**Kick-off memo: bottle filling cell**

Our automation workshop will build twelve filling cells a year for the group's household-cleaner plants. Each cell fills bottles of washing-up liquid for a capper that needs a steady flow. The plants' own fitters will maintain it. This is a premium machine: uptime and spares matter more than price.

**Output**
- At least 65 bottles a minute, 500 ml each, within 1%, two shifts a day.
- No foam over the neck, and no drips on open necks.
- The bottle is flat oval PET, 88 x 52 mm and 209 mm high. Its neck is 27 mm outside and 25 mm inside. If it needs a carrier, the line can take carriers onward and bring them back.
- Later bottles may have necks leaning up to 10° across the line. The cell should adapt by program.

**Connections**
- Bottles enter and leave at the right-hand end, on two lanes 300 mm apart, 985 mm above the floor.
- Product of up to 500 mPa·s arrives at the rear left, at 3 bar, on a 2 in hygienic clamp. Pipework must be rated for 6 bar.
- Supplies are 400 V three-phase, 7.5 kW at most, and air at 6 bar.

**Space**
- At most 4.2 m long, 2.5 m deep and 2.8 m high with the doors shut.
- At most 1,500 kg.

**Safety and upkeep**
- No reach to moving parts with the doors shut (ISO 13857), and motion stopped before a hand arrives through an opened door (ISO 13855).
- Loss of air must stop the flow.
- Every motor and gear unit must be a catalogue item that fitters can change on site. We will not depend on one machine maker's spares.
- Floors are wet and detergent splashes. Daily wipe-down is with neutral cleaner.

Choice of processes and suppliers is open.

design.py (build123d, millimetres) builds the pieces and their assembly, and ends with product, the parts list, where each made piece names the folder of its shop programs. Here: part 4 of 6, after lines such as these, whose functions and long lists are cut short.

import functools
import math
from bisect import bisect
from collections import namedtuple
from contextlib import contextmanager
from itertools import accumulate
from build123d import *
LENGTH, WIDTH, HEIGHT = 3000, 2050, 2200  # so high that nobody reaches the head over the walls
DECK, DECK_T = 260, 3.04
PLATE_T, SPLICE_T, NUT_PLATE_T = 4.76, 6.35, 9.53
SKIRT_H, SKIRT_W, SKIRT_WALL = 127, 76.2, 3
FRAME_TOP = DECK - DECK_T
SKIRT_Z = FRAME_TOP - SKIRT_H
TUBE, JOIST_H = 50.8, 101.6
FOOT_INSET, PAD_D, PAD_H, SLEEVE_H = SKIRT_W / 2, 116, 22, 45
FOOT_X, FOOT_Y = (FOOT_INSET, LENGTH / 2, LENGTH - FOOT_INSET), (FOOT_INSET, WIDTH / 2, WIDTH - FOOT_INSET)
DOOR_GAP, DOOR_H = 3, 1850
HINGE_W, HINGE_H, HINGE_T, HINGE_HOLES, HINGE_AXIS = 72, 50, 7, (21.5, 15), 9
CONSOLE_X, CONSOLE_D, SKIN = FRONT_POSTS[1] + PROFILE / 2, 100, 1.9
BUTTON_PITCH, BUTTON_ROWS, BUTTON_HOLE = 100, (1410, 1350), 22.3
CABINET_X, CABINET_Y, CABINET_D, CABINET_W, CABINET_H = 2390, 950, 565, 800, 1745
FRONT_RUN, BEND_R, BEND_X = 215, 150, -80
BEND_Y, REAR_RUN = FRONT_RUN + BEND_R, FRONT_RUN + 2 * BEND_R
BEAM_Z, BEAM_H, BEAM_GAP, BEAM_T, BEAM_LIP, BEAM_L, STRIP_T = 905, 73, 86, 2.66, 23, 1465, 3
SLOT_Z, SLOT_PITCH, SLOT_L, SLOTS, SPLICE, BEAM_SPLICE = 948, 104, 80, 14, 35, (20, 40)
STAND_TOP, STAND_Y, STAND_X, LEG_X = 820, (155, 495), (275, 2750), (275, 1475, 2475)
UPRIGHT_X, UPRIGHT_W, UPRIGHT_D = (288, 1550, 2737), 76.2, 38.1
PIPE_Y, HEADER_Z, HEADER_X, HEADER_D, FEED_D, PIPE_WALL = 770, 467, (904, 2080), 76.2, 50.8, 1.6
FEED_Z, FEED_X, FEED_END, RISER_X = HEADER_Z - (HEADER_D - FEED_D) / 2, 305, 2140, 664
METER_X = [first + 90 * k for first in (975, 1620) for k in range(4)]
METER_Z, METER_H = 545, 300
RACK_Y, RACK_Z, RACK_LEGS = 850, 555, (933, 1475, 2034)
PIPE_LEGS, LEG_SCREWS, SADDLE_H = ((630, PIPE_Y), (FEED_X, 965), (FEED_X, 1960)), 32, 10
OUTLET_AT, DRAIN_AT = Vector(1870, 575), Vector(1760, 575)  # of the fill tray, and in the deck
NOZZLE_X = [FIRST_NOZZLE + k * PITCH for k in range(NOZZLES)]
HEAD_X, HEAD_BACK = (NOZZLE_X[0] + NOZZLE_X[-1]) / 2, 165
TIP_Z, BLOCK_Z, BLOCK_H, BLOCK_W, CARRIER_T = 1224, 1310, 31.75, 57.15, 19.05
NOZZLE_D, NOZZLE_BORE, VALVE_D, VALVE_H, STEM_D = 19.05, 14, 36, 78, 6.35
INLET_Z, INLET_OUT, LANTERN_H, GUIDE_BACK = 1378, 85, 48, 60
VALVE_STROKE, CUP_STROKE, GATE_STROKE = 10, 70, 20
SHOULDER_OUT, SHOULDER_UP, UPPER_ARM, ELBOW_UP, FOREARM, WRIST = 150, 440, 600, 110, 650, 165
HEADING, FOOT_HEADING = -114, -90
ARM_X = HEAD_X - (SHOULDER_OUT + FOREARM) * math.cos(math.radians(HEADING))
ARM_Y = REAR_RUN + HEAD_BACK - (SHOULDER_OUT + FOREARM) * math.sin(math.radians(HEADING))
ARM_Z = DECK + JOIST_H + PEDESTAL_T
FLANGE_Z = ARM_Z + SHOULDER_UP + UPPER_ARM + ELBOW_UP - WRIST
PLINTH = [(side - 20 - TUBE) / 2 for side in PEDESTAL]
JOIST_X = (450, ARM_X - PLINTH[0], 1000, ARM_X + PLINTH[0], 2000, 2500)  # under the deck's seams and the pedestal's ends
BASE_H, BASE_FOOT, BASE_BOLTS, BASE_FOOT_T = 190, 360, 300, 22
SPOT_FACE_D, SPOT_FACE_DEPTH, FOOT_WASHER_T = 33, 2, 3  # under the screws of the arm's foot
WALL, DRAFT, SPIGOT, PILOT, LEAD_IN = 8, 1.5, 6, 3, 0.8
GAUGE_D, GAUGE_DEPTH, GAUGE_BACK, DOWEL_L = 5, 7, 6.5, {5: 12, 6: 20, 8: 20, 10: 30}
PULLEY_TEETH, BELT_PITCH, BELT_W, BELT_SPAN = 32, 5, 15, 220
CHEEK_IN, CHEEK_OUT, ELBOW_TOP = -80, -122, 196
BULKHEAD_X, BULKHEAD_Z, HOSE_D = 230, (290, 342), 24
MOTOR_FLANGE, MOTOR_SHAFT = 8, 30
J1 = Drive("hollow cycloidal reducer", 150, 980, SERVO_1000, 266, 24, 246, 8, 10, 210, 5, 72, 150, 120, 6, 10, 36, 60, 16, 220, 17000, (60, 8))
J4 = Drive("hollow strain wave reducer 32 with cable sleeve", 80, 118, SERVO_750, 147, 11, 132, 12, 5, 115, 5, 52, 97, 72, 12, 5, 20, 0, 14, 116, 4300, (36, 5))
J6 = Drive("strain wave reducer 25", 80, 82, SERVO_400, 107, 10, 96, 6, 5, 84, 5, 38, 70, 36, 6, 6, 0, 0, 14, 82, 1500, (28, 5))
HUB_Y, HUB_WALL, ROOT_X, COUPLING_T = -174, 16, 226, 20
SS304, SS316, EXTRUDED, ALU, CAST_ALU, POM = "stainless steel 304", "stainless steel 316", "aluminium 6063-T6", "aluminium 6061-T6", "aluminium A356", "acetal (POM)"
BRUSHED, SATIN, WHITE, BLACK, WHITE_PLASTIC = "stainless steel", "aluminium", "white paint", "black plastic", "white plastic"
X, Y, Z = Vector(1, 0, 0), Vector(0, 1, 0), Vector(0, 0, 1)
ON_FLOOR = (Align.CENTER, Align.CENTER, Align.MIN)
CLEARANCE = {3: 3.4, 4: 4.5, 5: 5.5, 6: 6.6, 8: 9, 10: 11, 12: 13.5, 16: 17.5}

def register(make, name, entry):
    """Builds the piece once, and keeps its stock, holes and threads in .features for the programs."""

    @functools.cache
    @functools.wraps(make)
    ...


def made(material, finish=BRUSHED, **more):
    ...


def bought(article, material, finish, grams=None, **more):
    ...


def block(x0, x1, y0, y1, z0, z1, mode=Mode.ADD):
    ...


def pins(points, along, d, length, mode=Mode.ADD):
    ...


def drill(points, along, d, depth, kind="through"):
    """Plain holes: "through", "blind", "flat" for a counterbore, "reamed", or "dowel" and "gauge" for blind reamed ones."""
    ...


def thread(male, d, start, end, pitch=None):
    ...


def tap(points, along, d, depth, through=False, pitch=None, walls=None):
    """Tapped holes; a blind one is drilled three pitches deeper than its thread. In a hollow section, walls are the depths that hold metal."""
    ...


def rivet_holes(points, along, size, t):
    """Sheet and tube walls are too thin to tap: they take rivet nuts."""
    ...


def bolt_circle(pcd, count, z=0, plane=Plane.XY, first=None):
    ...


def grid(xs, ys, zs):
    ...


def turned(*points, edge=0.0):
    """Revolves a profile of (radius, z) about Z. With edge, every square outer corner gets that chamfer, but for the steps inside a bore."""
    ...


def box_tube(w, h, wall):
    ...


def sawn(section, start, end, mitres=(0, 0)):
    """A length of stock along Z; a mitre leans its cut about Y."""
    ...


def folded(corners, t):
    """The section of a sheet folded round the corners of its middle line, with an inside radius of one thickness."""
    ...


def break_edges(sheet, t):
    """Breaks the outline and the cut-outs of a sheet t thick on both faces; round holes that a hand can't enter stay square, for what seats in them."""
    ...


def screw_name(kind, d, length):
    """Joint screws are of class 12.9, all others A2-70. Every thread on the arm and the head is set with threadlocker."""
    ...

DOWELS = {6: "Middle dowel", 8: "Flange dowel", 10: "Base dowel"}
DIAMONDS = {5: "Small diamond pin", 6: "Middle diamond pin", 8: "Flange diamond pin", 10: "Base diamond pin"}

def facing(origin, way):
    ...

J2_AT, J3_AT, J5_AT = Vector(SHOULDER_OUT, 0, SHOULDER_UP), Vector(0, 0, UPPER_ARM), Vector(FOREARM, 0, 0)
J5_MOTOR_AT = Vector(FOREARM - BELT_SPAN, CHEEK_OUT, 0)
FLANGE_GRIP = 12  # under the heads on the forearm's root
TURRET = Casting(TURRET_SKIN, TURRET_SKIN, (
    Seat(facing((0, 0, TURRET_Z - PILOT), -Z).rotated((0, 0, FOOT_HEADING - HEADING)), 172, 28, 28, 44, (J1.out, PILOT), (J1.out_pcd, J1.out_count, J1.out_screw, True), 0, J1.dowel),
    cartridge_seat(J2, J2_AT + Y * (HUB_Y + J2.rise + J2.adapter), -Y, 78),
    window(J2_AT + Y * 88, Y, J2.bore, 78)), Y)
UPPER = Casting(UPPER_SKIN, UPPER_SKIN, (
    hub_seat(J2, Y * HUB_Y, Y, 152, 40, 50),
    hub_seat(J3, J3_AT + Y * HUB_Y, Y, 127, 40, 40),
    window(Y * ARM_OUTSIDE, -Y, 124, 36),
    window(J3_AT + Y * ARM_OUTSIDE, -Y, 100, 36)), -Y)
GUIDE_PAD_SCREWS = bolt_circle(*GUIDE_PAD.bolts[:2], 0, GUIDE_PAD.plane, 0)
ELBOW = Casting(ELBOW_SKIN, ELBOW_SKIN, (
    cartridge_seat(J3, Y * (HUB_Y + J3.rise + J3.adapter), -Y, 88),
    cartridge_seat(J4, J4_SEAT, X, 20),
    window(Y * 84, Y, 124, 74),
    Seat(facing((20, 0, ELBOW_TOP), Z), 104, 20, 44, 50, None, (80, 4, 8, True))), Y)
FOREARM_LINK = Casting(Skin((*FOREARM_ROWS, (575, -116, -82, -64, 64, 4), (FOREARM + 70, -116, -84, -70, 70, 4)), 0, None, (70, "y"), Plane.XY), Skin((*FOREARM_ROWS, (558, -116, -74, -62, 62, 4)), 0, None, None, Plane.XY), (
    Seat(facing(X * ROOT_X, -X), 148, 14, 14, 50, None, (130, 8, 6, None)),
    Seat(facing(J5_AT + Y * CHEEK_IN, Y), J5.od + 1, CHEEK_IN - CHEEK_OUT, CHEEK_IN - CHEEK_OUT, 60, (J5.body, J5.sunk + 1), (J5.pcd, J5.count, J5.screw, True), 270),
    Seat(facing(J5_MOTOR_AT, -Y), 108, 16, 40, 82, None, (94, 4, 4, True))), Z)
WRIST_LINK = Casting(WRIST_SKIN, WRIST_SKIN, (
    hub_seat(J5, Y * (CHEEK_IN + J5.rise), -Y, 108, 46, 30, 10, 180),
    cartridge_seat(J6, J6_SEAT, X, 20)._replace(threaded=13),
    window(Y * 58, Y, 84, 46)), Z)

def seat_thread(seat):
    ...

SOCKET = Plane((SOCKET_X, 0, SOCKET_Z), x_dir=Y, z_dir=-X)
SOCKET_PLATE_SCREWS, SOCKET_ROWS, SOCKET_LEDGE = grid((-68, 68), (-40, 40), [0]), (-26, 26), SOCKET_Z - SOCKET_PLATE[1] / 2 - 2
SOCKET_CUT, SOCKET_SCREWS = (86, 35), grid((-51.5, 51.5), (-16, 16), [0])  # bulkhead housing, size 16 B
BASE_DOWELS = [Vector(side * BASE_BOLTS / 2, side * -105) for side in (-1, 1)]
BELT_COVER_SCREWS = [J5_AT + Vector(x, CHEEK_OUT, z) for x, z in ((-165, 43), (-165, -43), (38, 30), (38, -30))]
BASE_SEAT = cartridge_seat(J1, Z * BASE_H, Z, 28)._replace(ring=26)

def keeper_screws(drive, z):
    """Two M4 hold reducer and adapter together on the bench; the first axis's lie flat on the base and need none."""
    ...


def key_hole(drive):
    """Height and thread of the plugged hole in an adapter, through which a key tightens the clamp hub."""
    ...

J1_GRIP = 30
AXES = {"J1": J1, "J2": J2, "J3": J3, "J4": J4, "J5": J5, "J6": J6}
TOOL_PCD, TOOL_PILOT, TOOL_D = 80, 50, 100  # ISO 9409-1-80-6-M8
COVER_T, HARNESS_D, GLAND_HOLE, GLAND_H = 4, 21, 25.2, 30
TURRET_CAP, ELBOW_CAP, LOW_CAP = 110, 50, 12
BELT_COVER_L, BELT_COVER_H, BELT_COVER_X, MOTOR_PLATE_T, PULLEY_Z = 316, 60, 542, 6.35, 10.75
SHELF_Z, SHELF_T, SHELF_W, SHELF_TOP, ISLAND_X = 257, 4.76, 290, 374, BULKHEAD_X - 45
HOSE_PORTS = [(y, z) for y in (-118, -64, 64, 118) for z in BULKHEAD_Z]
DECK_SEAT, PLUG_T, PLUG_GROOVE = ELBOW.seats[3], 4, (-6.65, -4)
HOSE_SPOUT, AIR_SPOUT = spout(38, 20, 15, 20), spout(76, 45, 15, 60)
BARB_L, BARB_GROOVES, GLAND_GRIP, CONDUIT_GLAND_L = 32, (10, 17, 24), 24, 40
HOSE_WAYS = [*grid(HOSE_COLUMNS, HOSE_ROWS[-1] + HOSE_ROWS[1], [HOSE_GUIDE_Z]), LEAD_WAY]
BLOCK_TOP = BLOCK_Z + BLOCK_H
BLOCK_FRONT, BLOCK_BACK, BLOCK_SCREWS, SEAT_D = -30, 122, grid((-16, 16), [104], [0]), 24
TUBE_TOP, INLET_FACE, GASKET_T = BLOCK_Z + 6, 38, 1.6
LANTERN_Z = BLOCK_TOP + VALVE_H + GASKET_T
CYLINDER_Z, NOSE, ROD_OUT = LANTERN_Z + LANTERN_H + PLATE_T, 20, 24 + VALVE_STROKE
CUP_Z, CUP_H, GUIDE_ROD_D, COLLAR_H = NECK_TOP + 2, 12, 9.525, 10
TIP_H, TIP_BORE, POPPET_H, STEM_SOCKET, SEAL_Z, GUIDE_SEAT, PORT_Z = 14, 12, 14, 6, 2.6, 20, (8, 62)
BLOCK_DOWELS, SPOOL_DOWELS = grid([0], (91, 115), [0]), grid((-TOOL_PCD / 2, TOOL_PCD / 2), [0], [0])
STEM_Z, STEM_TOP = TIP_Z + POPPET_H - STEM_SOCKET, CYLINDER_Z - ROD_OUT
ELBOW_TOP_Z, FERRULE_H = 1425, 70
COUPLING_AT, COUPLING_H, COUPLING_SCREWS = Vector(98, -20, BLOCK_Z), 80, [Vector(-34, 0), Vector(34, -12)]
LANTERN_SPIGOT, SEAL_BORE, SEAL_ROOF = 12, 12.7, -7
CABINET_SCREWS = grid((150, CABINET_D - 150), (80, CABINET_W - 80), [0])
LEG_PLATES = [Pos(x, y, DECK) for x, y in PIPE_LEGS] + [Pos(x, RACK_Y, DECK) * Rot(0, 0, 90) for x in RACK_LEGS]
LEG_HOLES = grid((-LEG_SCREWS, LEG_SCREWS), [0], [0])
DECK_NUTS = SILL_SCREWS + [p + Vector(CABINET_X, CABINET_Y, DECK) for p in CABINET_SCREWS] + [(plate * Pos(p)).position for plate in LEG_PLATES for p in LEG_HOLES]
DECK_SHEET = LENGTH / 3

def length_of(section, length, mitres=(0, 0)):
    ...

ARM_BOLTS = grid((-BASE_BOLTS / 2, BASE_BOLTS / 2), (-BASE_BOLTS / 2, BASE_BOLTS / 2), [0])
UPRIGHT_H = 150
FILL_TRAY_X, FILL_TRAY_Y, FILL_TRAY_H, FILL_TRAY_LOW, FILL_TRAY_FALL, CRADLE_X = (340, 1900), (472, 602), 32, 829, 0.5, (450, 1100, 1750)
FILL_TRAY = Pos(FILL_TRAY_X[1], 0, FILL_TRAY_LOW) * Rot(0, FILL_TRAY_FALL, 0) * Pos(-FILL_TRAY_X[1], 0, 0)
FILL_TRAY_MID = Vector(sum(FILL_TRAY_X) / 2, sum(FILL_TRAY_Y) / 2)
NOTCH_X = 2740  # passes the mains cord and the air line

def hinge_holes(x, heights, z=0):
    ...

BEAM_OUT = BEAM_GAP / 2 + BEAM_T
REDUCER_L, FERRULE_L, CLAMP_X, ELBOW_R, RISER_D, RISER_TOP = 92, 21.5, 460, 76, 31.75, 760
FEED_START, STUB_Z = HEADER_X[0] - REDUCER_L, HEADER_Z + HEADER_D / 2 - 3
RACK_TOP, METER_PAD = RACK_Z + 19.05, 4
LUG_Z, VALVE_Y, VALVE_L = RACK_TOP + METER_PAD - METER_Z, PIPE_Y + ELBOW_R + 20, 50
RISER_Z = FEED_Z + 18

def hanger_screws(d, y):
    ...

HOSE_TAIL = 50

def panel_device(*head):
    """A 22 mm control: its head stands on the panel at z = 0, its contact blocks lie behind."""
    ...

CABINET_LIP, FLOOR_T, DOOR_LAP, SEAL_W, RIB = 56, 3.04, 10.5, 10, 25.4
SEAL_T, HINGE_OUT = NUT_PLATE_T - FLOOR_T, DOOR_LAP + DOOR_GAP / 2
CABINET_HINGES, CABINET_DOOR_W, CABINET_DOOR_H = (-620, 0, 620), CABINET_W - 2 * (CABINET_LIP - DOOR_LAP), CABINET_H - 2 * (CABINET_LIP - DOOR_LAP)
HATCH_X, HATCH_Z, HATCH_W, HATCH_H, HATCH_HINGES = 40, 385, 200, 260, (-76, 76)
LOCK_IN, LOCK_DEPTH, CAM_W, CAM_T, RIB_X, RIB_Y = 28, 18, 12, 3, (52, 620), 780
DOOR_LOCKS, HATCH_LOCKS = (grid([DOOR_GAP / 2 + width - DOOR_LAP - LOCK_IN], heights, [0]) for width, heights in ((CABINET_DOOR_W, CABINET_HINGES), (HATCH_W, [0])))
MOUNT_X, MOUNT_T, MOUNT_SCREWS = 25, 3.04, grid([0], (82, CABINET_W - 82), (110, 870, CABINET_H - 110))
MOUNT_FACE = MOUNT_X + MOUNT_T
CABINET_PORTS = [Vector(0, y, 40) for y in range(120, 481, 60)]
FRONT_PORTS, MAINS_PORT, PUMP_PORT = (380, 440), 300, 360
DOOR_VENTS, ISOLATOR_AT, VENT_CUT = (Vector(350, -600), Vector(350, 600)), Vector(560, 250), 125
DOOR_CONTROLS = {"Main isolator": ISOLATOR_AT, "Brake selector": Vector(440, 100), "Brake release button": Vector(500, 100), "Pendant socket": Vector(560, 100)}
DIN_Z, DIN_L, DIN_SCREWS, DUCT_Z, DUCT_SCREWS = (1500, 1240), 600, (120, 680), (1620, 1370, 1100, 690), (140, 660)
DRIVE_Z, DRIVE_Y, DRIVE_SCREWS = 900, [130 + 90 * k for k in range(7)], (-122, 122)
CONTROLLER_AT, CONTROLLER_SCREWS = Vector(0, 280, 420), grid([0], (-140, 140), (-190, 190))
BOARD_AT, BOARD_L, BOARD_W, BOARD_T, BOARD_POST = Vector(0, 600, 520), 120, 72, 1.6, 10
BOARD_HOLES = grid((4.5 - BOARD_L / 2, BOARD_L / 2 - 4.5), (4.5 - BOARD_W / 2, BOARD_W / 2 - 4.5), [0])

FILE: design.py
def cabinet_side():
    """Lies on y = 0, with a lip toward +Y beside the door."""
    extrude(folded([(SKIN, SKIN / 2), (CABINET_D - SKIN / 2, SKIN / 2), (CABINET_D - SKIN / 2, CABINET_LIP)], SKIN), CABINET_H, dir=Z)


@made(SS304)
def make_cabinet_front():
    with BuildPart() as side:
        cabinet_side()
        start, half = HATCH_X + DOOR_GAP + DOOR_LAP, HATCH_H / 2 - DOOR_LAP
        block(start, start + HATCH_W - 2 * DOOR_LAP, 0, SKIN, HATCH_Z - half, HATCH_Z + half, Mode.SUBTRACT)
        drill([(x, 0, CABINET_PORTS[0].Z) for x in FRONT_PORTS], Y, GLAND_HOLE, SKIN)
        break_edges(side, SKIN)
    return side.part


@made(SS304)
def make_cabinet_rear():
    with BuildPart() as side:
        cabinet_side()
        drill([(x, 0, CABINET_H - CABINET_PORTS[0].Z) for x in (MAINS_PORT, PUMP_PORT)], Y, GLAND_HOLE, SKIN)
        break_edges(side, SKIN)
    return side.part


@made(SS304)
def make_cabinet_back():
    with BuildPart() as back:
        block(0, SKIN, 0, CABINET_W, 0, CABINET_H)
        drill(CABINET_PORTS, X, GLAND_HOLE, SKIN)
        break_edges(back, SKIN)
    return back.part


def cabinet_end(holes):
    """Floor or roof, with a lip beside the door."""
    t = FLOOR_T / 2
    with BuildPart() as end:
        extrude(Plane.XZ.offset(-CABINET_W / 2) * folded([(CABINET_D - 30, t), (CABINET_D - t, t), (CABINET_D - t, CABINET_LIP)], FLOOR_T), CABINET_W / 2 - CABINET_LIP - 0.3, both=True)
        block(SKIN, CABINET_D - 2 * FLOOR_T - 3, SKIN, CABINET_W - SKIN, 0, FLOOR_T)
        if holes:
            drill(holes, Z, CLEARANCE[6], FLOOR_T)
    return end.part


@made(SS304)
def make_cabinet_floor():
    return cabinet_end(CABINET_SCREWS)


@made(SS304)
def make_cabinet_roof():
    return cabinet_end(())


@made(SS304)
def make_cabinet_door():
    with BuildPart() as door:
        with Locations((DOOR_GAP / 2 + CABINET_DOOR_W / 2, 0)):
            Box(CABINET_DOOR_W, CABINET_DOOR_H, FLOOR_T, align=ON_FLOOR)
        with Locations(*DOOR_VENTS):
            Box(VENT_CUT, VENT_CUT, FLOOR_T, align=ON_FLOOR, mode=Mode.SUBTRACT)
        drill(hinge_holes(HINGE_HOLES[0], CABINET_HINGES), Z, CLEARANCE[6], FLOOR_T)
        drill([*DOOR_CONTROLS.values(), *DOOR_LOCKS], Z, BUTTON_HOLE, FLOOR_T)
        break_edges(door, FLOOR_T)
    return door.part


@made(SS304)
def make_door_rib():
    return length_of(box_tube(RIB, RIB, 1.9), 2 * RIB_Y + RIB)


@made(SS304)
def make_door_cross_rib():
    return length_of(box_tube(RIB, RIB, 1.9), RIB_X[1] - RIB_X[0] - RIB)


@made(SS304)
def make_cable_hatch():
    with BuildPart() as hatch:
        block(DOOR_GAP / 2, DOOR_GAP / 2 + HATCH_W, -HATCH_H / 2, HATCH_H / 2, 0, FLOOR_T)
        drill(hinge_holes(HINGE_HOLES[0], HATCH_HINGES), Z, CLEARANCE[6], FLOOR_T)
        drill(HATCH_LOCKS, Z, BUTTON_HOLE, FLOOR_T)
        break_edges(hatch, FLOOR_T)
    return hatch.part


def door_gasket(width, height):
    """Stuck round the inside of a leaf; drawn squeezed by a third."""
    inner = width - 2 * DOOR_LAP, height - 2 * DOOR_LAP
    with BuildPart() as gasket:
        with BuildSketch():
            with Locations((DOOR_GAP / 2 + width / 2, 0)):
                Rectangle(inner[0] + 2 * SEAL_W, inner[1] + 2 * SEAL_W)
                Rectangle(*inner, mode=Mode.SUBTRACT)
        extrude(amount=-SEAL_T)
    return gasket.part


@bought("self-adhesive closed-cell EPDM foam strip 10 x 9.5, 4.7 m", "foam", "black rubber")
def make_cabinet_gasket():
    return door_gasket(CABINET_DOOR_W, CABINET_DOOR_H)


@bought("self-adhesive closed-cell EPDM foam strip 10 x 9.5, 0.9 m", "foam", "black rubber")
def make_hatch_gasket():
    return door_gasket(HATCH_W, HATCH_H)


LOCK = "quarter-turn lock IP65, 22 mm hole, 8 mm square key, with its O-ring and friction brake"


@bought(LOCK, "stainless steel", BRUSHED)
def make_lock_housing():
    """Two lugs stop the cam."""
    with BuildPart() as housing:
        turned((6.05, -LOCK_DEPTH), (11, -LOCK_DEPTH), (11, 0), (14, 0), (14, 3), (12, 5), (6.05, 5))
        thread(True, 22, Z * -LOCK_DEPTH, Z * 0, 1)
        block(2, 6, -CAM_W / 2 - 3, -CAM_W / 2 - 0.02, -LOCK_DEPTH - CAM_T, -LOCK_DEPTH)
        block(-CAM_W / 2 - 3, -CAM_W / 2 - 0.02, 2, 6, -LOCK_DEPTH - CAM_T, -LOCK_DEPTH)
    return housing.part


@bought(LOCK, "stainless steel", BRUSHED)
def make_lock_insert():
    end = -LOCK_DEPTH - 0.05
    with BuildPart() as insert:
        pins([Z * end], Z, 12, LOCK_DEPTH - 2)
        block(-4, 4, -4, 4, end, 4)
        block(-3, 3, -3, 3, end - CAM_T + 0.2, end)
        tap([Z * (end - CAM_T + 0.2)], Z, 4, 10)
    return insert.part


@bought("cranked cam for a quarter-turn lock, 40 long, with a lead-in ramp", "stainless steel", BRUSHED)
def make_lock_cam():
    low, grip = -LOCK_DEPTH - 0.05 - CAM_T, -NUT_PLATE_T - SKIN
    with BuildPart() as cam:
        pins([Z * low], Z, CAM_W, CAM_T)
        block(0, 22, -CAM_W / 2, CAM_W / 2, low, low + CAM_T)
        block(22 - CAM_T, 22, -CAM_W / 2, CAM_W / 2, low, grip)
        block(22, 40, -CAM_W / 2, CAM_W / 2, grip - CAM_T, grip)
        chamfer(cam.edges().filter_by(Axis.X).group_by(Axis.Z)[-1].sort_by(Axis.Y)[0], 2)
        block(-3.02, 3.02, -3.02, 3.02, low, low + CAM_T, Mode.SUBTRACT)
    return cam.part


def vent(depth):
    with BuildPart() as unit:
        block(-74, 74, -74, 74, 0, 7)
        block(-VENT_CUT / 2, VENT_CUT / 2, -VENT_CUT / 2, VENT_CUT / 2, -depth, 0)
        with GridLocations(0, 14, 1, 8):
            Box(112, 7, 2 * depth + 20, mode=Mode.SUBTRACT)
    return unit.part


@bought("filter fan IP54, 24 V 8 W, 125 cut-out, clip-in", "ABS V0", "light grey plastic", 500)
def make_filter_fan():
    return vent(60)


@bought("outlet filter IP54, 125 cut-out, clip-in", "ABS V0", "light grey plastic", 150)
def make_outlet_filter():
    return vent(20)


@bought("main isolator 3 poles, 400 V 32 A, 22 mm hole, lockable", "PA6-GF30 V0", "red plastic", 220)
def make_main_isolator():
    with BuildPart() as isolator:
        add(panel_device((32, 0), (32, 10), (0, 10)))
        block(-6, 6, -28, 28, 10, 28)
    return isolator.part


@bought("selector switch 22 mm, off and six axes, 24 V 2 A", "PA6", BLACK, 70)
def make_brake_selector():
    with BuildPart() as selector:
        add(panel_device((15, 0), (15, 9), (11, 12), (0, 12)))
        block(-3, 3, -13, 13, 12, 24)
    return selector.part


@bought("push button 22 mm, yellow, guarded, 1 NO, 24 V 2 A", "PA6", "yellow plastic", 50)
def make_brake_release_button():
    return panel_device((15, 0), (15, 18), (12.5, 18), (12.5, 10), (0, 10.5))


@bought("socket 22 mm, 17 poles, 24 V, for a teach pendant with stop button and enabling switch, with its bridging cap", "brass", "nickel", 90)
def make_pendant_socket():
    return panel_device((14, 0), (14, 4), (12, 4), (12, 12), (14, 12), (14, 26), (0, 26))


@made(SS304)
def make_mount_stud():
    with BuildPart() as stud:
        sawn({"type": "round", "d": 15.875}, SKIN, MOUNT_X)
        tap([Z * MOUNT_X], -Z, 8, 14)
    return stud.part


def on_plate(y, z):
    return Vector(MOUNT_FACE, y, z)


DIN_HOLES = [on_plate(y, z) for z in DIN_Z for y in DIN_SCREWS]
DUCT_HOLES = [on_plate(y, z) for z in DUCT_Z for y in DUCT_SCREWS]
DRIVE_HOLES = [on_plate(y, DRIVE_Z + dz) for y in DRIVE_Y for dz in DRIVE_SCREWS] + [on_plate(CONTROLLER_AT.Y + p.Y, CONTROLLER_AT.Z + p.Z) for p in CONTROLLER_SCREWS]
BOARD_STUDS = [on_plate(BOARD_AT.Y + p.X, BOARD_AT.Z + p.Y) for p in BOARD_HOLES]
EARTH_STUD = on_plate(700, 200)
PLATE_NUTS = DIN_HOLES + DUCT_HOLES + DRIVE_HOLES + [EARTH_STUD]


@made("galvanised steel DX51D", "zinc steel")
def make_mounting_plate():
    with BuildPart() as plate:
        block(MOUNT_X, MOUNT_FACE, CABINET_LIP + 6, CABINET_W - CABINET_LIP - 6, 80, CABINET_H - 80)
        drill([on_plate(p.Y, p.Z) for p in MOUNT_SCREWS], -X, CLEARANCE[8], MOUNT_T)
        rivet_holes(PLATE_NUTS, -X, 5, MOUNT_T)
        tap(BOARD_STUDS, -X, 3, MOUNT_T, through=True)
    return plate.part


# Devices stand on z = 0, with X along the rail and Y upward.
@bought("top-hat rail EN 60715, 35 x 7.5, 600 long", "steel", "zinc steel")
def make_din_rail():
    with BuildPart() as rail:
        block(-DIN_L / 2, DIN_L / 2, -13.5, 13.5, 0, 7.5)
        block(-DIN_L / 2, DIN_L / 2, -17.5, 17.5, 6.5, 7.5)
        block(-DIN_L / 2, DIN_L / 2, -12.5, 12.5, 1, 7.5, Mode.SUBTRACT)
        pins([X * (y - CABINET_W / 2) for y in DIN_SCREWS], Z, CLEARANCE[5], 1, Mode.SUBTRACT)
    return rail.part


@bought("slotted wire duct 40 x 60, 600 long", "PVC", "light grey plastic")
def make_wire_duct():
    with BuildPart() as duct:
        block(-DIN_L / 2, DIN_L / 2, -20, 20, 0, 60)
        block(-DIN_L / 2, DIN_L / 2, -18, 18, 2, 60, Mode.SUBTRACT)
        with Locations((0, 0, 10)), GridLocations(30, 0, 19, 1):
            Box(14, 50, 60, align=ON_FLOOR, mode=Mode.SUBTRACT)
        pins([X * (y - CABINET_W / 2) for y in DUCT_SCREWS], Z, CLEARANCE[5], 2, Mode.SUBTRACT)
    return duct.part


def rail_device(w, h, depth, ways):
    """A case that clips on the rail, with a row of terminals above and below."""
    with BuildPart() as device:
        block(-w / 2, w / 2, -h / 2, h / 2, 2, depth - 18)
        block(-w / 2, w / 2, 20 - h / 2, h / 2 - 20, 2, depth)
        block(-w / 2, w / 2, -17.5, 17.5, 0, 7.5, Mode.SUBTRACT)
        pins(grid([w * ((k + 0.5) / ways - 0.5) for k in range(ways)], (10 - h / 2, h / 2 - 10), [depth - 18]), -Z, 5, 4, Mode.SUBTRACT)
    return device.part


# name: (article, finish, grams, width, height, depth, ways)
RAIL_DEVICES = {
    "Breaker": ("circuit breaker 3 poles, 400 V C16", "light grey plastic", 380, 54, 90, 76, 3),
    "Mains filter": ("mains filter 3 phases, 400 V 25 A", SATIN, 900, 60, 130, 110, 4),
    "Contactor": ("contactor 3 poles, 400 V 25 A, 24 V coil, mirror contact", "dark grey plastic", 420, 45, 86, 100, 3),
    "Power supply": ("power supply 400 V to 24 V 20 A, outputs fused in branches", SATIN, 1200, 70, 125, 125, 4),
    "Safety relay": ("configurable safety relay 24 V, PL e: two channels, manual reset, enabling input, instant and delayed outputs, safe zone and speed monitor over EtherCAT", "yellow plastic", 480, 90, 100, 115, 8),
    "Brake battery": ("battery module 24 V 1.3 Ah with charger, fused", "dark grey plastic", 1500, 64, 125, 125, 2),
    "Line controller": ("PLC 24 V with 8 fast counters, 24 inputs, 16 outputs and EtherCAT", "dark grey plastic", 900, 240, 100, 80, 16),
    "Gate valve": ("3/2 solenoid valve 24 V 1 W, 4 mm push-in ports", SATIN, 140, 24, 80, 60, 2),
    "Terminal row": ("row of 24 terminals 4 mm2, with earth terminals", "grey plastic", 350, 170, 64, 50, 24),
}
for name, (article, finish, grams, *sizes) in RAIL_DEVICES.items():
    register(functools.partial(rail_device, *sizes), name, {"bought": article + ", with its rail clip", "material": "PA6-GF30 V0", "finish": finish, "grams": grams})


def wall_unit(w, h, depth, screws):
    """A vented case on a back plate, with its plugs on the front."""
    with BuildPart() as unit:
        block(-w / 2, w / 2, -h / 2 - 22, h / 2 + 22, 0, 3)
        block(-w / 2, w / 2, -h / 2, h / 2, 0, depth)
        with Locations((0, h / 2 - 45, depth)), GridLocations(0, 10, 1, 6):
            Box(w - 20, 4, 8, mode=Mode.SUBTRACT)
        for y in (-h / 2 + 20, -h / 2 + 75):
            block(-12, 12, y, y + 40, depth, depth + 14)
        pins(screws, Z, CLEARANCE[5], 3, Mode.SUBTRACT)
    return unit.part


@bought("servo drive 400 V, 8 A rated, 24 A peak, safe stop 1, safe torque off, safe position, safe brake output with release input, EtherCAT", "PC-ABS V0", "dark grey plastic", 2100)
def make_servo_drive():
    return wall_unit(75, 220, 190, grid([0], DRIVE_SCREWS, [0]))


@bought("robot motion controller with conveyor tracking, 24 V 60 W, EtherCAT", "steel", "light grey paint", 7000)
def make_robot_controller():
    return wall_unit(320, 356, 160, [(p.Y, p.Z, 0) for p in CONTROLLER_SCREWS])


@bought("hexagon standoff M3 x 10, male and female", "brass", "nickel")
def make_board_standoff():
    with BuildPart() as standoff:
        with BuildSketch():
            RegularPolygon(2.75, 6, major_radius=False)
        extrude(amount=BOARD_POST)
        pins([Z * 0], -Z, 3, 6)
        thread(True, 3, Z * 0, Z * -6)
        tap([Z * BOARD_POST], -Z, 3, 6)
    return standoff.part


@made("FR4", "green plastic")
def make_valve_board():
    """Switches the eight nozzle solenoids from the PLC's outputs."""
    with BuildPart() as board:
        block(-BOARD_L / 2, BOARD_L / 2, -BOARD_W / 2, BOARD_W / 2, 0, BOARD_T)
        pins(BOARD_HOLES, Z, 3.2, BOARD_T, Mode.SUBTRACT)
    return board.part


# ---------------------------------------------------------------- putting it together
places, bodies, joins, joints, stops, couples, drives = {}, {"frame": []}, [], [], [], [], []
orders, motor_at = [[]], {}
HERE = Location()
SCREW_LENGTHS = (6, 8, 10, 12, 16, 20, 25, 30, 35, 40, 45, 50, 55, 60, 70, 80, 90)


def xyz(vector):
    return [round(v, 4) + 0.0 for v in Vector(vector)]


def point(frame, p=(0, 0, 0)):
    return (frame * Pos(Vector(p))).position


def way(frame, direction):
    return point(frame, direction) - frame.position


def at(origin, z=Z, x=None):
    return (Plane(Vector(origin), x_dir=x, z_dir=z) if x is not None else facing(Vector(origin), z)).location


def place(name, where, body="frame"):
    places.setdefault(name, []).append(where)
    copy = f"{name}-{len(places[name])}"
    bodies.setdefault(body, []).append(copy)
    return copy


def step(copies, source=Z, travel=60, in_place=None, **more):
    """source is a direction, or a list of moves from the place outward."""
    moves = {"path": [xyz(move) for move in source]} if isinstance(source, list) else {"from": xyz(source), "travel": travel}
    orders[-1].append({"put": list(copies), **({"in_place": in_place} if in_place else moves), **more})


def fit(name, where, source=Z, travel=60, body="frame", **fastened):
    """Places one copy, brings it in from source, and joins it: weld=[copies], clamp=[copies] and so on."""
    return fit_all(name, [where], source, travel, body, **fastened)[0]


def fit_all(name, wheres, source=Z, travel=60, body="frame", **fastened):
    copies = [place(name, where, body) for where in wheres]
    step(copies, source, travel)
    joins.extend([copy, other, how] for how, others in fastened.items() for other in others for copy in copies)
    return copies


def screws(kind, d, length, frame, heads, along, body="frame", singly=False, path=None):
    """Screws whose heads bear on those points of the frame, and whose shanks point along."""
    seats = [frame * at(p, -Vector(along)) for p in heads]
    for batch in [[seat] for seat in seats] if singly else [seats]:
        fit_all(screw_name(kind, d, length), batch, path or -way(frame, along), length + 2, body)


def rivet_nuts(size, host, frame, spots, along):
    fit_all(f"Rivet nut M{size}", [frame * at(p, -Vector(along)) for p in spots], -way(frame, along), 20, crimp=[host])


def diamond_pins(d, host, frame, pairs, body="frame"):
    """Pressed into the face on the frame's z = 0 by half their length, each at the second spot of a pair; its lands stand across the line to the first, where a pilot or round pin sits."""
    fit_all(DIAMONDS[d], [frame * at(second - Z * DOWEL_L[d] / 2, Z, second - first) for first, second in pairs], way(frame, Z), DOWEL_L[d], body, press=[host])


def locating_pins(d, host, frame, pairs, body="frame"):
    """A round pin and a diamond pin for each pair of spots."""
    fit_all(DOWELS[d], [frame * Pos(first - Z * DOWEL_L[d] / 2) for first, _ in pairs], way(frame, Z), DOWEL_L[d], body, press=[host])
    diamond_pins(d, host, frame, pairs, body)


def gland(frame, wall, body="frame", onward=()):
    """frame lies on the wall's outer face and looks outward."""
    fit("Cable gland", frame, way(frame, Z), 15, body)
    fit("Gland nut", frame * Pos(0, 0, -wall - 6), [way(frame, Z) * (-100 if onward else -10), *onward], body=body)


def longest(room):
    return max(length for length in SCREW_LENGTHS if length <= room - 0.8)


@contextmanager
def aside(name, source=Z, travel=200, **more):
    """What is fitted inside is built on the bench, and then brought in as one."""
    orders.append([])
    yield
    steps = orders.pop()
    orders[-1].append({"group": name, "steps": steps})
    step(["@" + name], source, travel, **more)


def joint(name, kind, on, frame, axis=Z, span=None, moves=None, origin=(0, 0, 0), **more):
    joints.append({"name": name, "type": kind, "on": on, "moves": moves or name, "at": xyz(point(frame, origin)), "axis": xyz(way(frame, axis)), **({"range": list(span)} if span else {}), **more})


def mitred_frame(names, x0, x1, y0, y1, z, **fastened):
    """Four mitred tubes on those centre lines, welded at the corners."""
    middle, tubes = Vector((x0 + x1) / 2, (y0 + y1) / 2, z), []
    for name, out, half in ((names[0], -Y, y1 - y0), (names[1], X, x1 - x0), (names[0], Y, y1 - y0), (names[1], -X, x1 - x0)):
        tubes.append(fit(name, at(middle + out * half / 2, out.cross(Z), out), **fastened))
    joins.extend([a, b, "weld"] for a, b in zip(tubes, tubes[1:] + tubes[:1]))
    return tubes


AIR_UNIT = at((NOTCH_X - 70, WIDTH + NUT_PLATE_T, FRAME_TOP - SKIRT_H / 2), Y, -X)  # outside the guard, where it can be locked off
DECK_EARTH, TRAY_DRAIN = Pos(CABINET_X - 90, CABINET_Y + 580, DECK), FILL_TRAY * at(OUTLET_AT, -Z)
FEED_HANGERS = [at((x, y, FEED_Z), *((X, Y) if y == PIPE_Y else (Y, -X))) for x, y in PIPE_LEGS]
HEADER_HANGERS = [at((x, PIPE_Y, HEADER_Z), X, Y) for x in RACK_LEGS]
INLET_VALVE = at((FEED_X, VALVE_Y, FEED_Z), Y, X)


def stand_leg(name, plate, top):
    """A leg on its round plate, screwed to the deck."""
    with aside(f"leg {LEG_PLATES.index(plate) + 1}"):
        foot = fit("Leg plate", plate)
        leg = fit(name, Pos(plate.position.X, plate.position.Y, (DECK + PLATE_T + top) / 2), weld=[foot])
    screws("Button", 6, 20, plate, [p + Z * PLATE_T for p in LEG_HOLES], -Z)
    return leg


def stand_base():
    """All welds are TIG fillets, pickled afterwards; the deck is stitched to every tube under it."""
    front, right, rear, left = mitred_frame(("Long skirt", "Short skirt"), FOOT_X[0], FOOT_X[-1], FOOT_Y[0], FOOT_Y[-1], FRAME_TOP - SKIRT_H / 2)
    joists = fit_all("Joist", [at((x, WIDTH / 2, FRAME_TOP - JOIST_H / 2), -Y, X) for x in JOIST_X], weld=[front, rear])
    bearers = [(0, left), *zip(JOIST_X, joists), (LENGTH, right)]
    fit("Nut plate", AIR_UNIT * Pos(0, 0, -NUT_PLATE_T), Y, 20, weld=[rear])
    feet = [(p, tube) for y, tube in ((FOOT_Y[0], front), (FOOT_Y[2], rear)) for p in grid(FOOT_X, [y], [0])] + [(Vector(x, FOOT_Y[1]), tube) for x, tube in ((FOOT_X[0], left), (FOOT_X[2], right))]
    for p, tube in feet:
        fit("Foot sleeve", Pos(p + Z * (SKIRT_Z - SLEEVE_H)), -Z, weld=[tube])
    decks = [fit(name, Pos(k * DECK_SHEET, 0, FRAME_TOP), weld=[front, rear, *(tube for x, tube in bearers if k <= x / DECK_SHEET <= k + 1)])
             for k, name in enumerate(("Left deck", "Middle deck", "Right deck"))]
    deck = lambda x: [decks[int(x // DECK_SHEET)]]
    fit("Earth stud", DECK_EARTH, weld=decks[2:])
    fit("Deck drain", Pos(DRAIN_AT), -Z, weld=deck(DRAIN_AT.X))
    plinth = mitred_frame(("Pedestal side", "Pedestal end"), ARM_X - PLINTH[0], ARM_X + PLINTH[0], ARM_Y - PLINTH[1], ARM_Y + PLINTH[1], DECK + JOIST_H / 2)
    joins.extend([tube, deck(x)[0], "weld"] for tube, x in zip(plinth, (ARM_X, ARM_X + PLINTH[0], ARM_X, ARM_X - PLINTH[0])))
    fit("Pedestal plate", Pos(ARM_X, ARM_Y, ARM_Z), weld=plinth)
    legs = {(x, y): fit("Stand leg", Pos(x, y, (DECK + STAND_TOP - TUBE) / 2), weld=deck(x)) for x in LEG_X for y in STAND_Y}
    top = mitred_frame(("Stand rail", "Stand end"), *STAND_X, *STAND_Y, STAND_TOP - TUBE / 2)
    joins.extend([post, top[2 * STAND_Y.index(y)], "weld"] for (x, y), post in legs.items())
    tie = fit("Stand tie", at((UPRIGHT_X[1], sum(STAND_Y) / 2, STAND_TOP - TUBE / 2), Y), weld=top[::2])
    for run, bearers in ((FRONT_RUN, [top[0]] * 3), (REAR_RUN, (top[3], tie, top[1]))):
        for x, bearer in zip(UPRIGHT_X, bearers):
            foot = Pos(x, run - BEAM_OUT - UPRIGHT_D / 2, STAND_TOP)
            upright = fit("Upright", foot, weld=[bearer])
            fit("Upright cap", foot * Pos(0, 0, UPRIGHT_H), weld=[upright])
            fit_all("Beam saddle", [at((x + side * 28 - NUT_PLATE_T / 2, run - BEAM_OUT, BEAM_Z), X, Y) for side in (-1, 1)], Y, 20, weld=[upright])
    fit_all("Drip tray", [Pos((a + b) / 2, FRONT_RUN, STAND_TOP) for a, b in zip(UPRIGHT_X, UPRIGHT_X[1:])], weld=top[:1])
    cradles = fit_all("Tray cradle", [FILL_TRAY * at((x, STAND_Y[1] + TUBE / 2, 0), X, Y) for x in CRADLE_X], weld=top[2:3])
    with aside("fill tray", [Z * 7, Y * 150]):
        tray = fit("Fill tray", FILL_TRAY * Pos(FILL_TRAY_MID))
        barb = fit("Hose barb", TRAY_DRAIN, way(TRAY_DRAIN, Z), 10, weld=[tray])
        fit("Hose clamp", TRAY_DRAIN * Pos(0, 0, BARB_L), way(TRAY_DRAIN, Z), 32, clamp=[barb])
    joins.extend([tray, cradle, "rests"] for cradle in cradles)
    for k, sheet in enumerate(decks):
        rivet_nuts(6, sheet, HERE, [p for p in DECK_NUTS if p.X // DECK_SHEET == k], -Z)
    props = [stand_leg("Pipe leg", plate, FEED_Z - FEED_D / 2 - SADDLE_H) for plate in LEG_PLATES[:3]]
    rack = [stand_leg("Rack leg", plate, RACK_Z - 19.05) for plate in LEG_PLATES[3:]]
    fit("Rack bar", at((RACK_LEGS[0] - 19.05, RACK_Y, RACK_Z), X, Y), weld=rack)
    arms = [fit("Rack arm", at((x, RACK_Y - 69.05, HEADER_Z - HEADER_D / 2 - SADDLE_H - 19.05), Y), -Y, weld=[post]) for x, post in zip(RACK_LEGS, rack)]
    for name, frames, hosts in (("Feed saddle", FEED_HANGERS, props), ("Header saddle", HEADER_HANGERS, arms)):
        for frame, host in zip(frames, hosts):
            fit(name, frame, weld=[host])
    for k, foot in enumerate(places["Upright"], 1):
        rivet_nuts(6, f"Upright-{k}", foot, [(0, UPRIGHT_D / 2, SLOT_Z - STAND_TOP)], -Y)
    rivet_nuts(4, "Rack bar-1", HERE, grid(METER_X, [RACK_Y], [RACK_TOP]), -Z)
    fit("Air service unit", AIR_UNIT, Y)
    screws("Cap", 6, 12, AIR_UNIT, hinge_holes(0, [0], 4), -Z)
    fit_all("Foot nut", [Pos(p + Z * (SKIRT_Z - SLEEVE_H - 21.5)) for p, _ in feet], -Z)
    for p, _ in feet:
        step([place("Foot pad", Pos(p)), place("Foot stem", Pos(p))], -Z, 80)


def strap_down(name, frames, d, tube):
    for frame in frames:
        fit(name, frame, clamp=[tube])
        screws("Cap", 6, 12, frame, hanger_screws(d, 4), -Y)


def lay_pipes():
    """Product runs from the rear inlet through the feed pipe, its valve and the header, then up through each meter to its hose.
    Each length lies in hangers, so that it slides back when a clamp's gasket is changed."""
    with aside("feed pipe"):
        bend = fit("Feed bend", at((CLAMP_X, PIPE_Y, FEED_Z), -X, Y))
        valve = fit("Inlet valve", INLET_VALVE, Y, weld=[bend])
        feed = fit("Feed pipe", at((FEED_X, (VALVE_Y + VALVE_L + FEED_END - FERRULE_L) / 2, FEED_Z), Y), Y, weld=[valve])
        fit("Feed ferrule", at((FEED_X, FEED_END, FEED_Z), -Y), Y, weld=[feed])
    strap_down("Feed strap", FEED_HANGERS[1:], FEED_D, feed)
    clamp = fit("Feed clamp", at((CLAMP_X, PIPE_Y, FEED_Z), X, Z), X, clamp=[bend])
    with aside("feed tee", [X * 10, Z * 200]):
        tee = fit("Feed tee", at((CLAMP_X, PIPE_Y, FEED_Z), X, Y))
        ends = [fit("Feed ferrule", at((x, PIPE_Y, FEED_Z), into), -into, weld=[tee]) for x, into in ((CLAMP_X, X), (FEED_START, -X))]
        riser = fit("Riser", Pos(RISER_X, PIPE_Y, RISER_Z), weld=[tee])
        fit("Pressure sensor", Pos(RISER_X, PIPE_Y, RISER_TOP), weld=[riser])
    joins.append([clamp, ends[0], "clamp"])
    strap_down("Feed strap", FEED_HANGERS[:1], FEED_D, tee)
    clamp = fit("Feed clamp", at((FEED_START, PIPE_Y, FEED_Z), X, Z), X, clamp=ends[1:])
    with aside("header", [X * 10, Z * 200]):
        header = fit("Header", at((HEADER_X[0], PIPE_Y, HEADER_Z), X, Y))
        stubs = fit_all("Header stub", [at((x, PIPE_Y, METER_Z), -Z) for x in METER_X], weld=[header])
        end = fit("Header ferrule", at((HEADER_X[1], PIPE_Y, HEADER_Z), -X), X, weld=[header])
        cone = fit("Feed reducer", at((FEED_START, PIPE_Y, FEED_Z), X, Y), -X, weld=[header])
    joins.append([clamp, cone, "clamp"])
    strap_down("Header strap", HEADER_HANGERS, HEADER_D, header)
    clamp = fit("Header clamp", at((HEADER_X[1], PIPE_Y, HEADER_Z), X, Z), X, clamp=[end])
    fit("Header cap", at((HEADER_X[1], PIPE_Y, HEADER_Z), X), X, clamp=[clamp])
    for x, stub in zip(METER_X, stubs):
        foot = Pos(x, PIPE_Y, METER_Z)
        low = fit("Small clamp", foot * Rot(0, 0, -90), clamp=[stub])
        fit("Meter pad", Pos(x, RACK_Y, RACK_TOP))
        meter = fit("Flow meter", foot, clamp=[low])
        screws("Cap", 4, 20, foot, [(0, RACK_Y - PIPE_Y, LUG_Z + 5)], -Z)
        high = fit("Small clamp", foot * Pos(0, 0, METER_H) * Rot(0, 0, -90), clamp=[meter])
        tail = fit("Hose tail", foot * Pos(0, 0, METER_H), clamp=[high])
        fit("Hose clamp", foot * Pos(0, 0, METER_H + HOSE_TAIL), Z, 35, clamp=[tail])


FOOT_FRAME = Pos(ARM_X, ARM_Y, ARM_Z) * Rot(0, 0, FOOT_HEADING)
TURRET_FRAME = Pos(ARM_X, ARM_Y, ARM_Z) * Rot(0, 0, HEADING)
UPPER_FRAME = TURRET_FRAME * Pos(J2_AT)
ELBOW_FRAME = UPPER_FRAME * Pos(J3_AT)
FOREARM_FRAME = ELBOW_FRAME * Pos(0, 0, ELBOW_UP)
WRIST_FRAME = FOREARM_FRAME * Pos(J5_AT) * Rot(0, 90, 0)
HEAD_FRAME = Pos(HEAD_X, REAR_RUN + HEAD_BACK, 0)
# axis: (link, the link that it moves, range from the pose as drawn, degrees a second, efficiency)
# The ranges are the bare arm's
# With head and hoses on, it works in a box over the rear run, 650 long and 100 high. The safety relay watches that zone through the drives' safe position (ISO 10218, PL d).
ARM = {"J1": ("frame", "turret", (-216, 264), 120, 0.8), "J2": ("turret", "upper arm", (-135, 55), 110, 0.8), "J3": ("upper arm", "elbow", (-61, 202), 110, 0.8),
       "J4": ("elbow", "forearm", (-200, 200), 225, 0.7), "J5": ("forearm", "wrist", (-225, 45), 180, 0.7), "J6": ("wrist", "head", (-360, 360), 225, 0.7)}
OUTPUT_TURN = {"J5": 90, "J6": HEADING}
MOTOR_TURN = {"J6": 180}  # its plugs face the wrist's window


def mount_motor(axis, frame, body):
    motor, out, case = AXES[axis].motor, way(frame, Z), frame * Rot(0, 0, MOTOR_TURN.get(axis, 0))
    parts = [place(f"Servo {motor.watts} case", case, body), place(f"Servo {motor.watts} rotor", frame, axis + " rotor")]
    step(parts, -out, 40)
    motor_at[axis] = body, case
    screws("Cap", motor.screw, 16 if axis == "J5" else 20, frame, bolt_circle(motor.pcd, 4, -MOTOR_FLANGE), Z, body)
    joint(axis + " rotor", "hinge", body, frame)
    parent, child, span, speed, efficiency = ARM[axis]
    rated = min(round(motor.torque * AXES[axis].ratio * efficiency), AXES[axis].rated)
    drives.append({"joint": axis, "by": parts, "rated": rated, "peak": round(2.5 * rated), "speed": speed, "brake": True})
    return parts[1]


def mount_reducer(axis, frame, body, output_body, rotor):
    """frame lies on the reducer's seat; the rotor's hinge follows the axis through it."""
    drive = AXES[axis]
    parts = [place(f"{axis} reducer {part}", frame * where, owner) for part, where, owner in (("case", HERE, body), ("output", Rot(0, 0, OUTPUT_TURN.get(axis, 0)), output_body), ("input", Pos(drive.offset, 0, 0), rotor))]
    step(parts, way(frame, Z), 200 if drive.hollow else 80)
    joint(axis, "hinge", ARM[axis][0], frame, span=ARM[axis][2], moves=ARM[axis][1], origin=Z * drive.rise)
    couples.append({"follows": rotor, "drive": axis, "ratio": -drive.ratio, "between": [parts[2], parts[1]], "unit": True})
    return parts[2]


def bolt_reducer(axis, frame, seat, body):
    drive = AXES[axis]
    screws("Joint", drive.screw, longest(drive.flange + drive.adapter + seat_thread(seat)), frame, bolt_circle(drive.pcd, drive.count, drive.flange), -Z, body, axis == "J6")


def clamp_hub(axis, frame, gear, shaft, body):
    """A key tightens the hub through the adapter's side; a set screw then plugs the hole."""
    height, plug = key_hole(AXES[axis])
    joins.append([gear, shaft, "clamp"])
    screws("Set", plug, 6, frame, [(AXES[axis].od / 2 - 0.3, 0, height)], -X, body)

def cartridge(axis, link, seat, body, output_body):
    """Motor, adapter and reducer of one axis are joined on the bench, and bolted to a seat of the link; gives the frame of the output's face."""
    drive, frame = AXES[axis], link * seat.plane.location
    top = frame * Pos(0, 0, drive.adapter)
    with aside(axis + " cartridge", way(frame, Z), drive.motor.length + 20):
        fit(axis + " adapter", frame, body=body)
        shaft = mount_motor(axis, frame * Pos(0, 0, -SPIGOT), body)
        gear = mount_reducer(axis, top, body, output_body, axis + " rotor")
        screws("Cap", 4, longest(drive.flange + drive.adapter), top, keeper_screws(drive, drive.flange), -Z, body)
        clamp_hub(axis, frame, gear, shaft, body)
    bolt_reducer(axis, top, seat, body)
    return top * Pos(0, 0, drive.rise)


def bolt_hub(link, seat, body, ring=None):
    pcd, count, size, _ = seat.bolts
    frame, heads = link * seat.plane.location, seat.ring - 2 + PLATE_T * seat.ringed
    if ring:
        fit(ring, frame * Pos(0, 0, -heads), -way(frame, Z), 80, body)
    screws("Joint", size, longest(heads - PILOT + 2.2 * size), frame, bolt_circle(pcd, count, -heads), Z, body)


def clock(axis, host, face, body):
    """Presses the pin of an axis into the link that bolts to its output, on the bench, so that no force passes the reducer's bearing; face looks at the output."""
    r, d = AXES[axis].dowel
    diamond_pins(d, host, face, [(Vector(), X * r)], body)


def hub_face(link, seat):
    return link * seat.plane.offset(-PILOT).location


def close(name, link, seat, body, height=0):
    """A cover over a window; one with a height passes the harness through a gland."""
    frame = link * seat.plane.location
    with aside(name.lower(), way(frame, Z), 120):
        fit(name, frame, body=body)
        if height:
            gland(frame * Pos(0, 0, height), 3, body)
    screws("Cap", 4, 12, frame, bolt_circle(*seat.bolts[:2], COVER_T), -Z, body, "motor" in name)


def install_arm():
    locating_pins(10, "Pedestal plate-1", FOOT_FRAME, [BASE_DOWELS])
    with aside("arm", Z, 1850):
        build_arm()
    for p in ARM_BOLTS:
        spot_face = FOOT_FRAME * Pos(p + Z * (BASE_FOOT_T - SPOT_FACE_DEPTH))
        fit("Arm foot washer", spot_face, [Z * 20, way(FOOT_FRAME, p)])
        fit(screw_name("Joint", 16, 40), spot_face * Pos(0, 0, FOOT_WASHER_T), Z, 120)


def build_arm():
    fit("Arm base", FOOT_FRAME)
    first = FOOT_FRAME * BASE_SEAT.plane.location
    fit("J1 adapter", first)
    gear = mount_reducer("J1", first * Pos(0, 0, J1.adapter), "frame", "turret", "J1 rotor")
    bolt_reducer("J1", first * Pos(0, 0, J1.adapter), BASE_SEAT, "frame")
    with aside("turret", Z, 60):
        clock("J1", fit("Turret", TURRET_FRAME, body="turret"), hub_face(TURRET_FRAME, TURRET.seats[0]), "turret")
    screws("Joint", J1.out_screw, 45, first, bolt_circle(J1.out_pcd, J1.out_count, J1.adapter + J1.rise - J1_GRIP), Z, "turret")
    clamp_hub("J1", first, gear, mount_motor("J1", first * Pos(J1.offset, 0, -SPIGOT), "frame"), "frame")
    socket = FOOT_FRAME * SOCKET.location
    with aside("sockets", way(socket, Z), 40):
        fit("Socket plate", socket)
        fit_all("Harness socket", [socket * Pos(0, y, PLATE_T) for y in SOCKET_ROWS], way(socket, Z), 30)
        screws("Cap", 4, 10, socket, [p + Vector(0, y, PLATE_T + 4) for y in SOCKET_ROWS for p in SOCKET_SCREWS], -Z)
    screws("Cap", 5, 16, socket, [p + Z * PLATE_T for p in SOCKET_PLATE_SCREWS], -Z)
    right = way(TURRET_FRAME, -Y)
    cartridge("J2", TURRET_FRAME, TURRET.seats[1], "turret", "upper arm")
    close("Shoulder motor cap", TURRET_FRAME, TURRET.seats[2], "turret", TURRET_CAP)
    with aside("upper arm", right, 60):
        link = fit("Upper arm", UPPER_FRAME, body="upper arm")
        for axis, seat in zip(("J2", "J3"), UPPER.seats):
            clock(axis, link, hub_face(UPPER_FRAME, seat), "upper arm")
    bolt_hub(UPPER_FRAME, UPPER.seats[0], "upper arm", "Shoulder ring")
    with aside("elbow", -right, 60):
        fit("Elbow housing", ELBOW_FRAME, body="elbow")
        cartridge("J3", ELBOW_FRAME, ELBOW.seats[0], "elbow", "upper arm")
    bolt_hub(UPPER_FRAME, UPPER.seats[1], "upper arm", "Elbow ring")
    close("Shoulder hub cover", UPPER_FRAME, UPPER.seats[2], "upper arm")
    close("Elbow hub cover", UPPER_FRAME, UPPER.seats[3], "upper arm")
    roll = cartridge("J4", ELBOW_FRAME, ELBOW.seats[1], "elbow", "forearm")
    close("Elbow motor cap", ELBOW_FRAME, ELBOW.seats[2], "elbow", ELBOW_CAP)
    with aside("forearm coupling", way(roll, Z), 60):
        clock("J4", fit("Forearm coupling", roll, body="forearm"), roll * Rot(180, 0, 0), "forearm")
    screws("Joint", J4.out_screw, 20, roll, bolt_circle(J4.out_pcd, J4.out_count, COUPLING_T - 7), -Z, "forearm")
    fit("Forearm", FOREARM_FRAME, way(roll, Z), body="forearm")
    root, cheek, pocket = FOREARM_LINK.seats
    screws("Countersunk", root.bolts[2], 25, roll, bolt_circle(*root.bolts[:2], COUPLING_T + FLANGE_GRIP), -Z, "forearm", True)
    build_wrist(cheek, pocket)
    build_bulkhead()
    with aside("hose guide", -right, 30):
        guide = fit("Hose guide", UPPER_FRAME, body="upper arm")
        fit_all("Hose bush", [UPPER_FRAME * Pos(p) for p in HOSE_WAYS], Z, 12, "upper arm", snap=[guide])
    screws("Cap", 8, 16, UPPER_FRAME, [p + Y * PLATE_T for p in GUIDE_PAD_SCREWS], -Y, "upper arm")


def build_wrist(cheek, pocket):
    pitch, belt = FOREARM_FRAME * cheek.plane.location, FOREARM_FRAME * pocket.plane.location
    outward, wheels = way(belt, Z), Pos(0, 0, PULLEY_Z)
    shaft = mount_reducer("J5", pitch, "forearm", "wrist", "J5 input")
    bolt_reducer("J5", pitch, cheek, "forearm")
    joint("J5 input", "hinge", "forearm", belt, origin=X * BELT_SPAN)
    with aside("wrist motor", outward, 130):
        fit("Wrist motor plate", belt, body="forearm")
        rotor = mount_motor("J5", belt, "forearm")
    screws("Cap", 4, 12, belt, bolt_circle(*pocket.bolts[:2], MOTOR_PLATE_T), -Z, "forearm")
    with aside("wrist belt", outward, 30):  # the belt is laid round the loose pulleys, and all three slide on together
        driver = fit("Motor pulley", belt * wheels, outward, 30, "J5 rotor", clamp=[rotor])
        driven = fit("Reducer pulley", belt * Pos(BELT_SPAN, 0, 0) * wheels, outward, 30, "J5 input", clamp=[shaft])
        step([place("Wrist belt", belt * Pos(BELT_SPAN / 2, 0, 1) * wheels, "forearm")], in_place="wound")
    couples.append({"follows": "J5 rotor", "drive": "J5 input", "between": [driver, driven], "belt": "Wrist belt-1"})
    fit("Belt cover", belt * Pos(BELT_COVER_X - J5_MOTOR_AT.X, 0, 0), outward, body="forearm")
    screws("Cap", 4, 12, FOREARM_FRAME, [p - Y * 5 for p in BELT_COVER_SCREWS], Y, "forearm")
    with aside("wrist housing", -outward, 60):
        clock("J5", fit("Wrist housing", WRIST_FRAME, body="wrist"), hub_face(WRIST_FRAME, WRIST_LINK.seats[0]), "wrist")
    bolt_hub(WRIST_FRAME, WRIST_LINK.seats[0], "wrist")
    cartridge("J6", WRIST_FRAME, WRIST_LINK.seats[1], "wrist", "head")
    close("Wrist cover", WRIST_FRAME, WRIST_LINK.seats[2], "wrist")
    flange = at((HEAD_X, REAR_RUN + HEAD_BACK, FLANGE_Z + COUPLING_T), -Z, X)
    with aside("tool flange", -Z, 20):
        disc = fit("Tool flange", flange, body="head")
        clock("J6", disc, flange * Rot(180, 0, 0), "head")
        diamond_pins(8, disc, flange * Pos(0, 0, COUPLING_T), [(Vector(), X * TOOL_PCD / 2)], "head")
    screws("Joint", J6.out_screw, 16, flange, bolt_circle(J6.out_pcd, J6.out_count, COUPLING_T - 13), -Z, "head")


def spout_frame(y, z):
    """Upper spouts turn straight down; lower ones lean outward."""
    return ELBOW_FRAME * Pos(BULKHEAD_X, y, z) * Rot(math.copysign(38, y) * (z == BULKHEAD_Z[0]), 0, 0)


CONDUIT_FRAME = spout_frame(0, BULKHEAD_Z[1] - 8)


def build_bulkhead():
    deck, forward = ELBOW_FRAME * DECK_SEAT.plane.location, way(ELBOW_FRAME, X)
    with aside("elbow plug", Z, 30):
        fit("Elbow plug", deck, body="elbow")
        fit("Plug seal", deck * Pos(0, 0, sum(PLUG_GROOVE) / 2), -Z, 10, "elbow")
    fit_all("Shelf post", [deck * Pos(p) for p in bolt_circle(*DECK_SEAT.bolts[:2])], body="elbow")
    with aside("bulkhead"):
        shelf = fit("Hose shelf", ELBOW_FRAME, body="elbow")
        spouts = [spout_frame(y, z) for y, z in sorted(HOSE_PORTS, key=lambda port: port[1])]
        tubes = [fit("Hose elbow", frame, forward, 60, "elbow", weld=[shelf]) for frame in spouts]
        conduit = fit("Conduit elbow", CONDUIT_FRAME, forward, 60, "elbow", weld=[shelf])
        ends = [(frame * at(end, end - HOSE_SPOUT[1], Y), tube) for frame, tube in zip(spouts, tubes) for end in HOSE_SPOUT[::2]]
        barbs = [fit("Hose barb", end, way(end, Z), 10, "elbow", weld=[tube]) for end, tube in ends]
        for (end, _), barb in zip(ends, barbs):
            fit("Hose clamp", end * Pos(0, 0, BARB_L), way(end, Z), 32, "elbow", clamp=[barb])
        end = CONDUIT_FRAME * at(AIR_SPOUT[2], AIR_SPOUT[2] - AIR_SPOUT[1], Y)
        fit("Conduit fitting", end, way(end, Z), 30, "elbow", clamp=[conduit])
    screws("Cap", 8, 80, deck, bolt_circle(*DECK_SEAT.bolts[:2], SHELF_Z + SHELF_T - ELBOW_TOP), -Z, "elbow")
    island = ELBOW_FRAME * Pos(ISLAND_X, 0, SHELF_TOP)
    fit("Valve island", island, body="elbow")
    screws("Cap", 4, 12, island, grid([0], (-88, 88), [6]), -Z, "elbow")


def build_nozzle(k, x):
    """Air lifts the poppet out of its seat with 128 N. Without air, the spring (30 N) and the liquid (24 N at 3 bar) shut it.
    The cup rides up its guide as the tube dives into the neck."""
    up, valve, cup = lambda z, y=0: Pos(x, REAR_RUN + y, z), f"valve {k}", f"cup {k}"
    with aside(f"nozzle {k}", Z, 60):
        holder = fit("Nozzle block", at((x, REAR_RUN, BLOCK_Z + BLOCK_H / 2), Y, -X), body="head")
        with aside(f"valve body {k}", Z, 130):
            body = fit("Valve body", up(BLOCK_TOP), body="head")
            tube = fit("Nozzle tube", up(TIP_Z), -Z, body="head", weld=[body])
            fit("Nozzle tip", up(TIP_Z), -Z, body="head", weld=[tube])
            stub = fit("Inlet stub", at((x, REAR_RUN - INLET_FACE, INLET_Z), Y), -Y, body="head", weld=[body])
        screws("Set", 8, 16, up(BLOCK_Z + BLOCK_H / 2), [Y * (-SEAT_D / 2 - 15.98)], Y, "head")
        with aside(f"valve insert {k}", Z, 240):
            with aside(f"poppet {k}"):
                stem = fit("Valve stem", up(STEM_Z), body=valve)
                fit("Poppet", up(TIP_Z), -Z, 10, valve, weld=[stem])
                fit("Poppet seal", up(TIP_Z + SEAL_Z), -Z, 10, valve)
            bush = fit("Stem guide", up(BLOCK_TOP + VALVE_H - GUIDE_SEAT), body="head")
            with aside(f"lantern {k}", Z, 60):
                lantern = fit("Lantern", up(LANTERN_Z), body="head")
                seal = fit("Stem seal", up(LANTERN_Z + SEAL_ROOF), -Z, 10, "head", press=[lantern])
                gasket = fit("Lantern gasket", up(LANTERN_Z - GASKET_T / 2), -Z, 15, "head")
            with aside(f"cylinder plate {k}"):
                plate = fit("Cylinder plate", up(CYLINDER_Z - PLATE_T), body="head")
                sleeve = fit("Guide sleeve", up(CYLINDER_Z - PLATE_T, GUIDE_BACK), -Z, body="head")
                clip = fit("Sleeve circlip", up(CYLINDER_Z + 0.1, GUIDE_BACK), Z, 10, "head", snap=[sleeve])
            cylinder = [place("Air cylinder", up(CYLINDER_Z), "head"), place("Air cylinder rod", up(CYLINDER_Z), valve)]
            # The lantern is slid down the stem while spanner and tommy bar tighten the rod, and is then screwed onto the cylinder's nose.
            step(cylinder, aside={copy: xyz(-Z * LANTERN_H) for copy in (bush, lantern, seal, gasket, plate, sleeve, clip)})
        collar = fit("Rod collar", up(BLOCK_TOP, GUIDE_BACK), Y, body=cup)
        with aside(f"guide {k}", -Z, 240):
            fit("Cup plate", up(CUP_Z + CUP_H), body=cup)
            funnel = fit("Centring cup", up(CUP_Z), -Z, body=cup)
            fit("Cup circlip", up(CUP_Z + CUP_H + PLATE_T + 0.1), Z, 10, cup, snap=[funnel])
            rod = fit("Guide rod", up(CUP_Z + CUP_H + PLATE_T, GUIDE_BACK), body=cup)
            screws("Button", 5, 12, up(CUP_Z + CUP_H, GUIDE_BACK), [Z * 0], Z, cup)
        joins.append([collar, rod, "clamp"])
        clamp = fit("Small clamp", at((x, REAR_RUN - INLET_FACE, INLET_Z), -Y, -X), -Y, body="head", clamp=[stub])
        fit("Inlet elbow", up(INLET_Z, -INLET_FACE), -Y, body="head", clamp=[clamp])
        fit("Hose ferrule", up(ELBOW_TOP_Z - 10, -INLET_OUT), body="head")
    screws("Cap", 6, 45, up(BLOCK_TOP), BLOCK_SCREWS, -Z, "head")
    joint(valve, "slide", "head", up(CYLINDER_Z), Z, (0, VALVE_STROKE))
    drives.append({"joint": valve, "by": cylinder, "rated": 90, "peak": 128, "speed": 100})
    joint(cup, "slide", "head", up(BLOCK_TOP, GUIDE_BACK), Z, (0, CUP_STROKE), holds_by="load")
    stops.extend([{"joint": cup, "at": 0, "between": [collar, holder]}, {"joint": cup, "at": CUP_STROKE, "between": [collar, sleeve]}])


def build_head():
    with aside("head", -Z, 20):
        carrier = fit("Nozzle carrier", HEAD_FRAME * Pos(0, 0, BLOCK_Z), body="head")
        locating_pins(8, carrier, HEAD_FRAME * Pos(0, 0, BLOCK_Z), [SPOOL_DOWELS], "head")
        locating_pins(6, carrier, Pos(0, REAR_RUN, BLOCK_Z), [[p + X * x for p in BLOCK_DOWELS] for x in NOZZLE_X], "head")
        for k, x in enumerate(NOZZLE_X, 1):
            build_nozzle(k, x)
        fit("Head spool", HEAD_FRAME * Pos(0, 0, BLOCK_Z), body="head")
        fit("Tube coupling", HEAD_FRAME * Pos(COUPLING_AT), body="head")
        screws("Cap", 6, 20, HEAD_FRAME * Pos(COUPLING_AT), [p + Z * 6 for p in COUPLING_SCREWS], -Z, "head")
    screws("Cap", 8, 90, HEAD_FRAME, bolt_circle(TOOL_PCD, 6, BLOCK_Z - CARRIER_T), Z, "head")
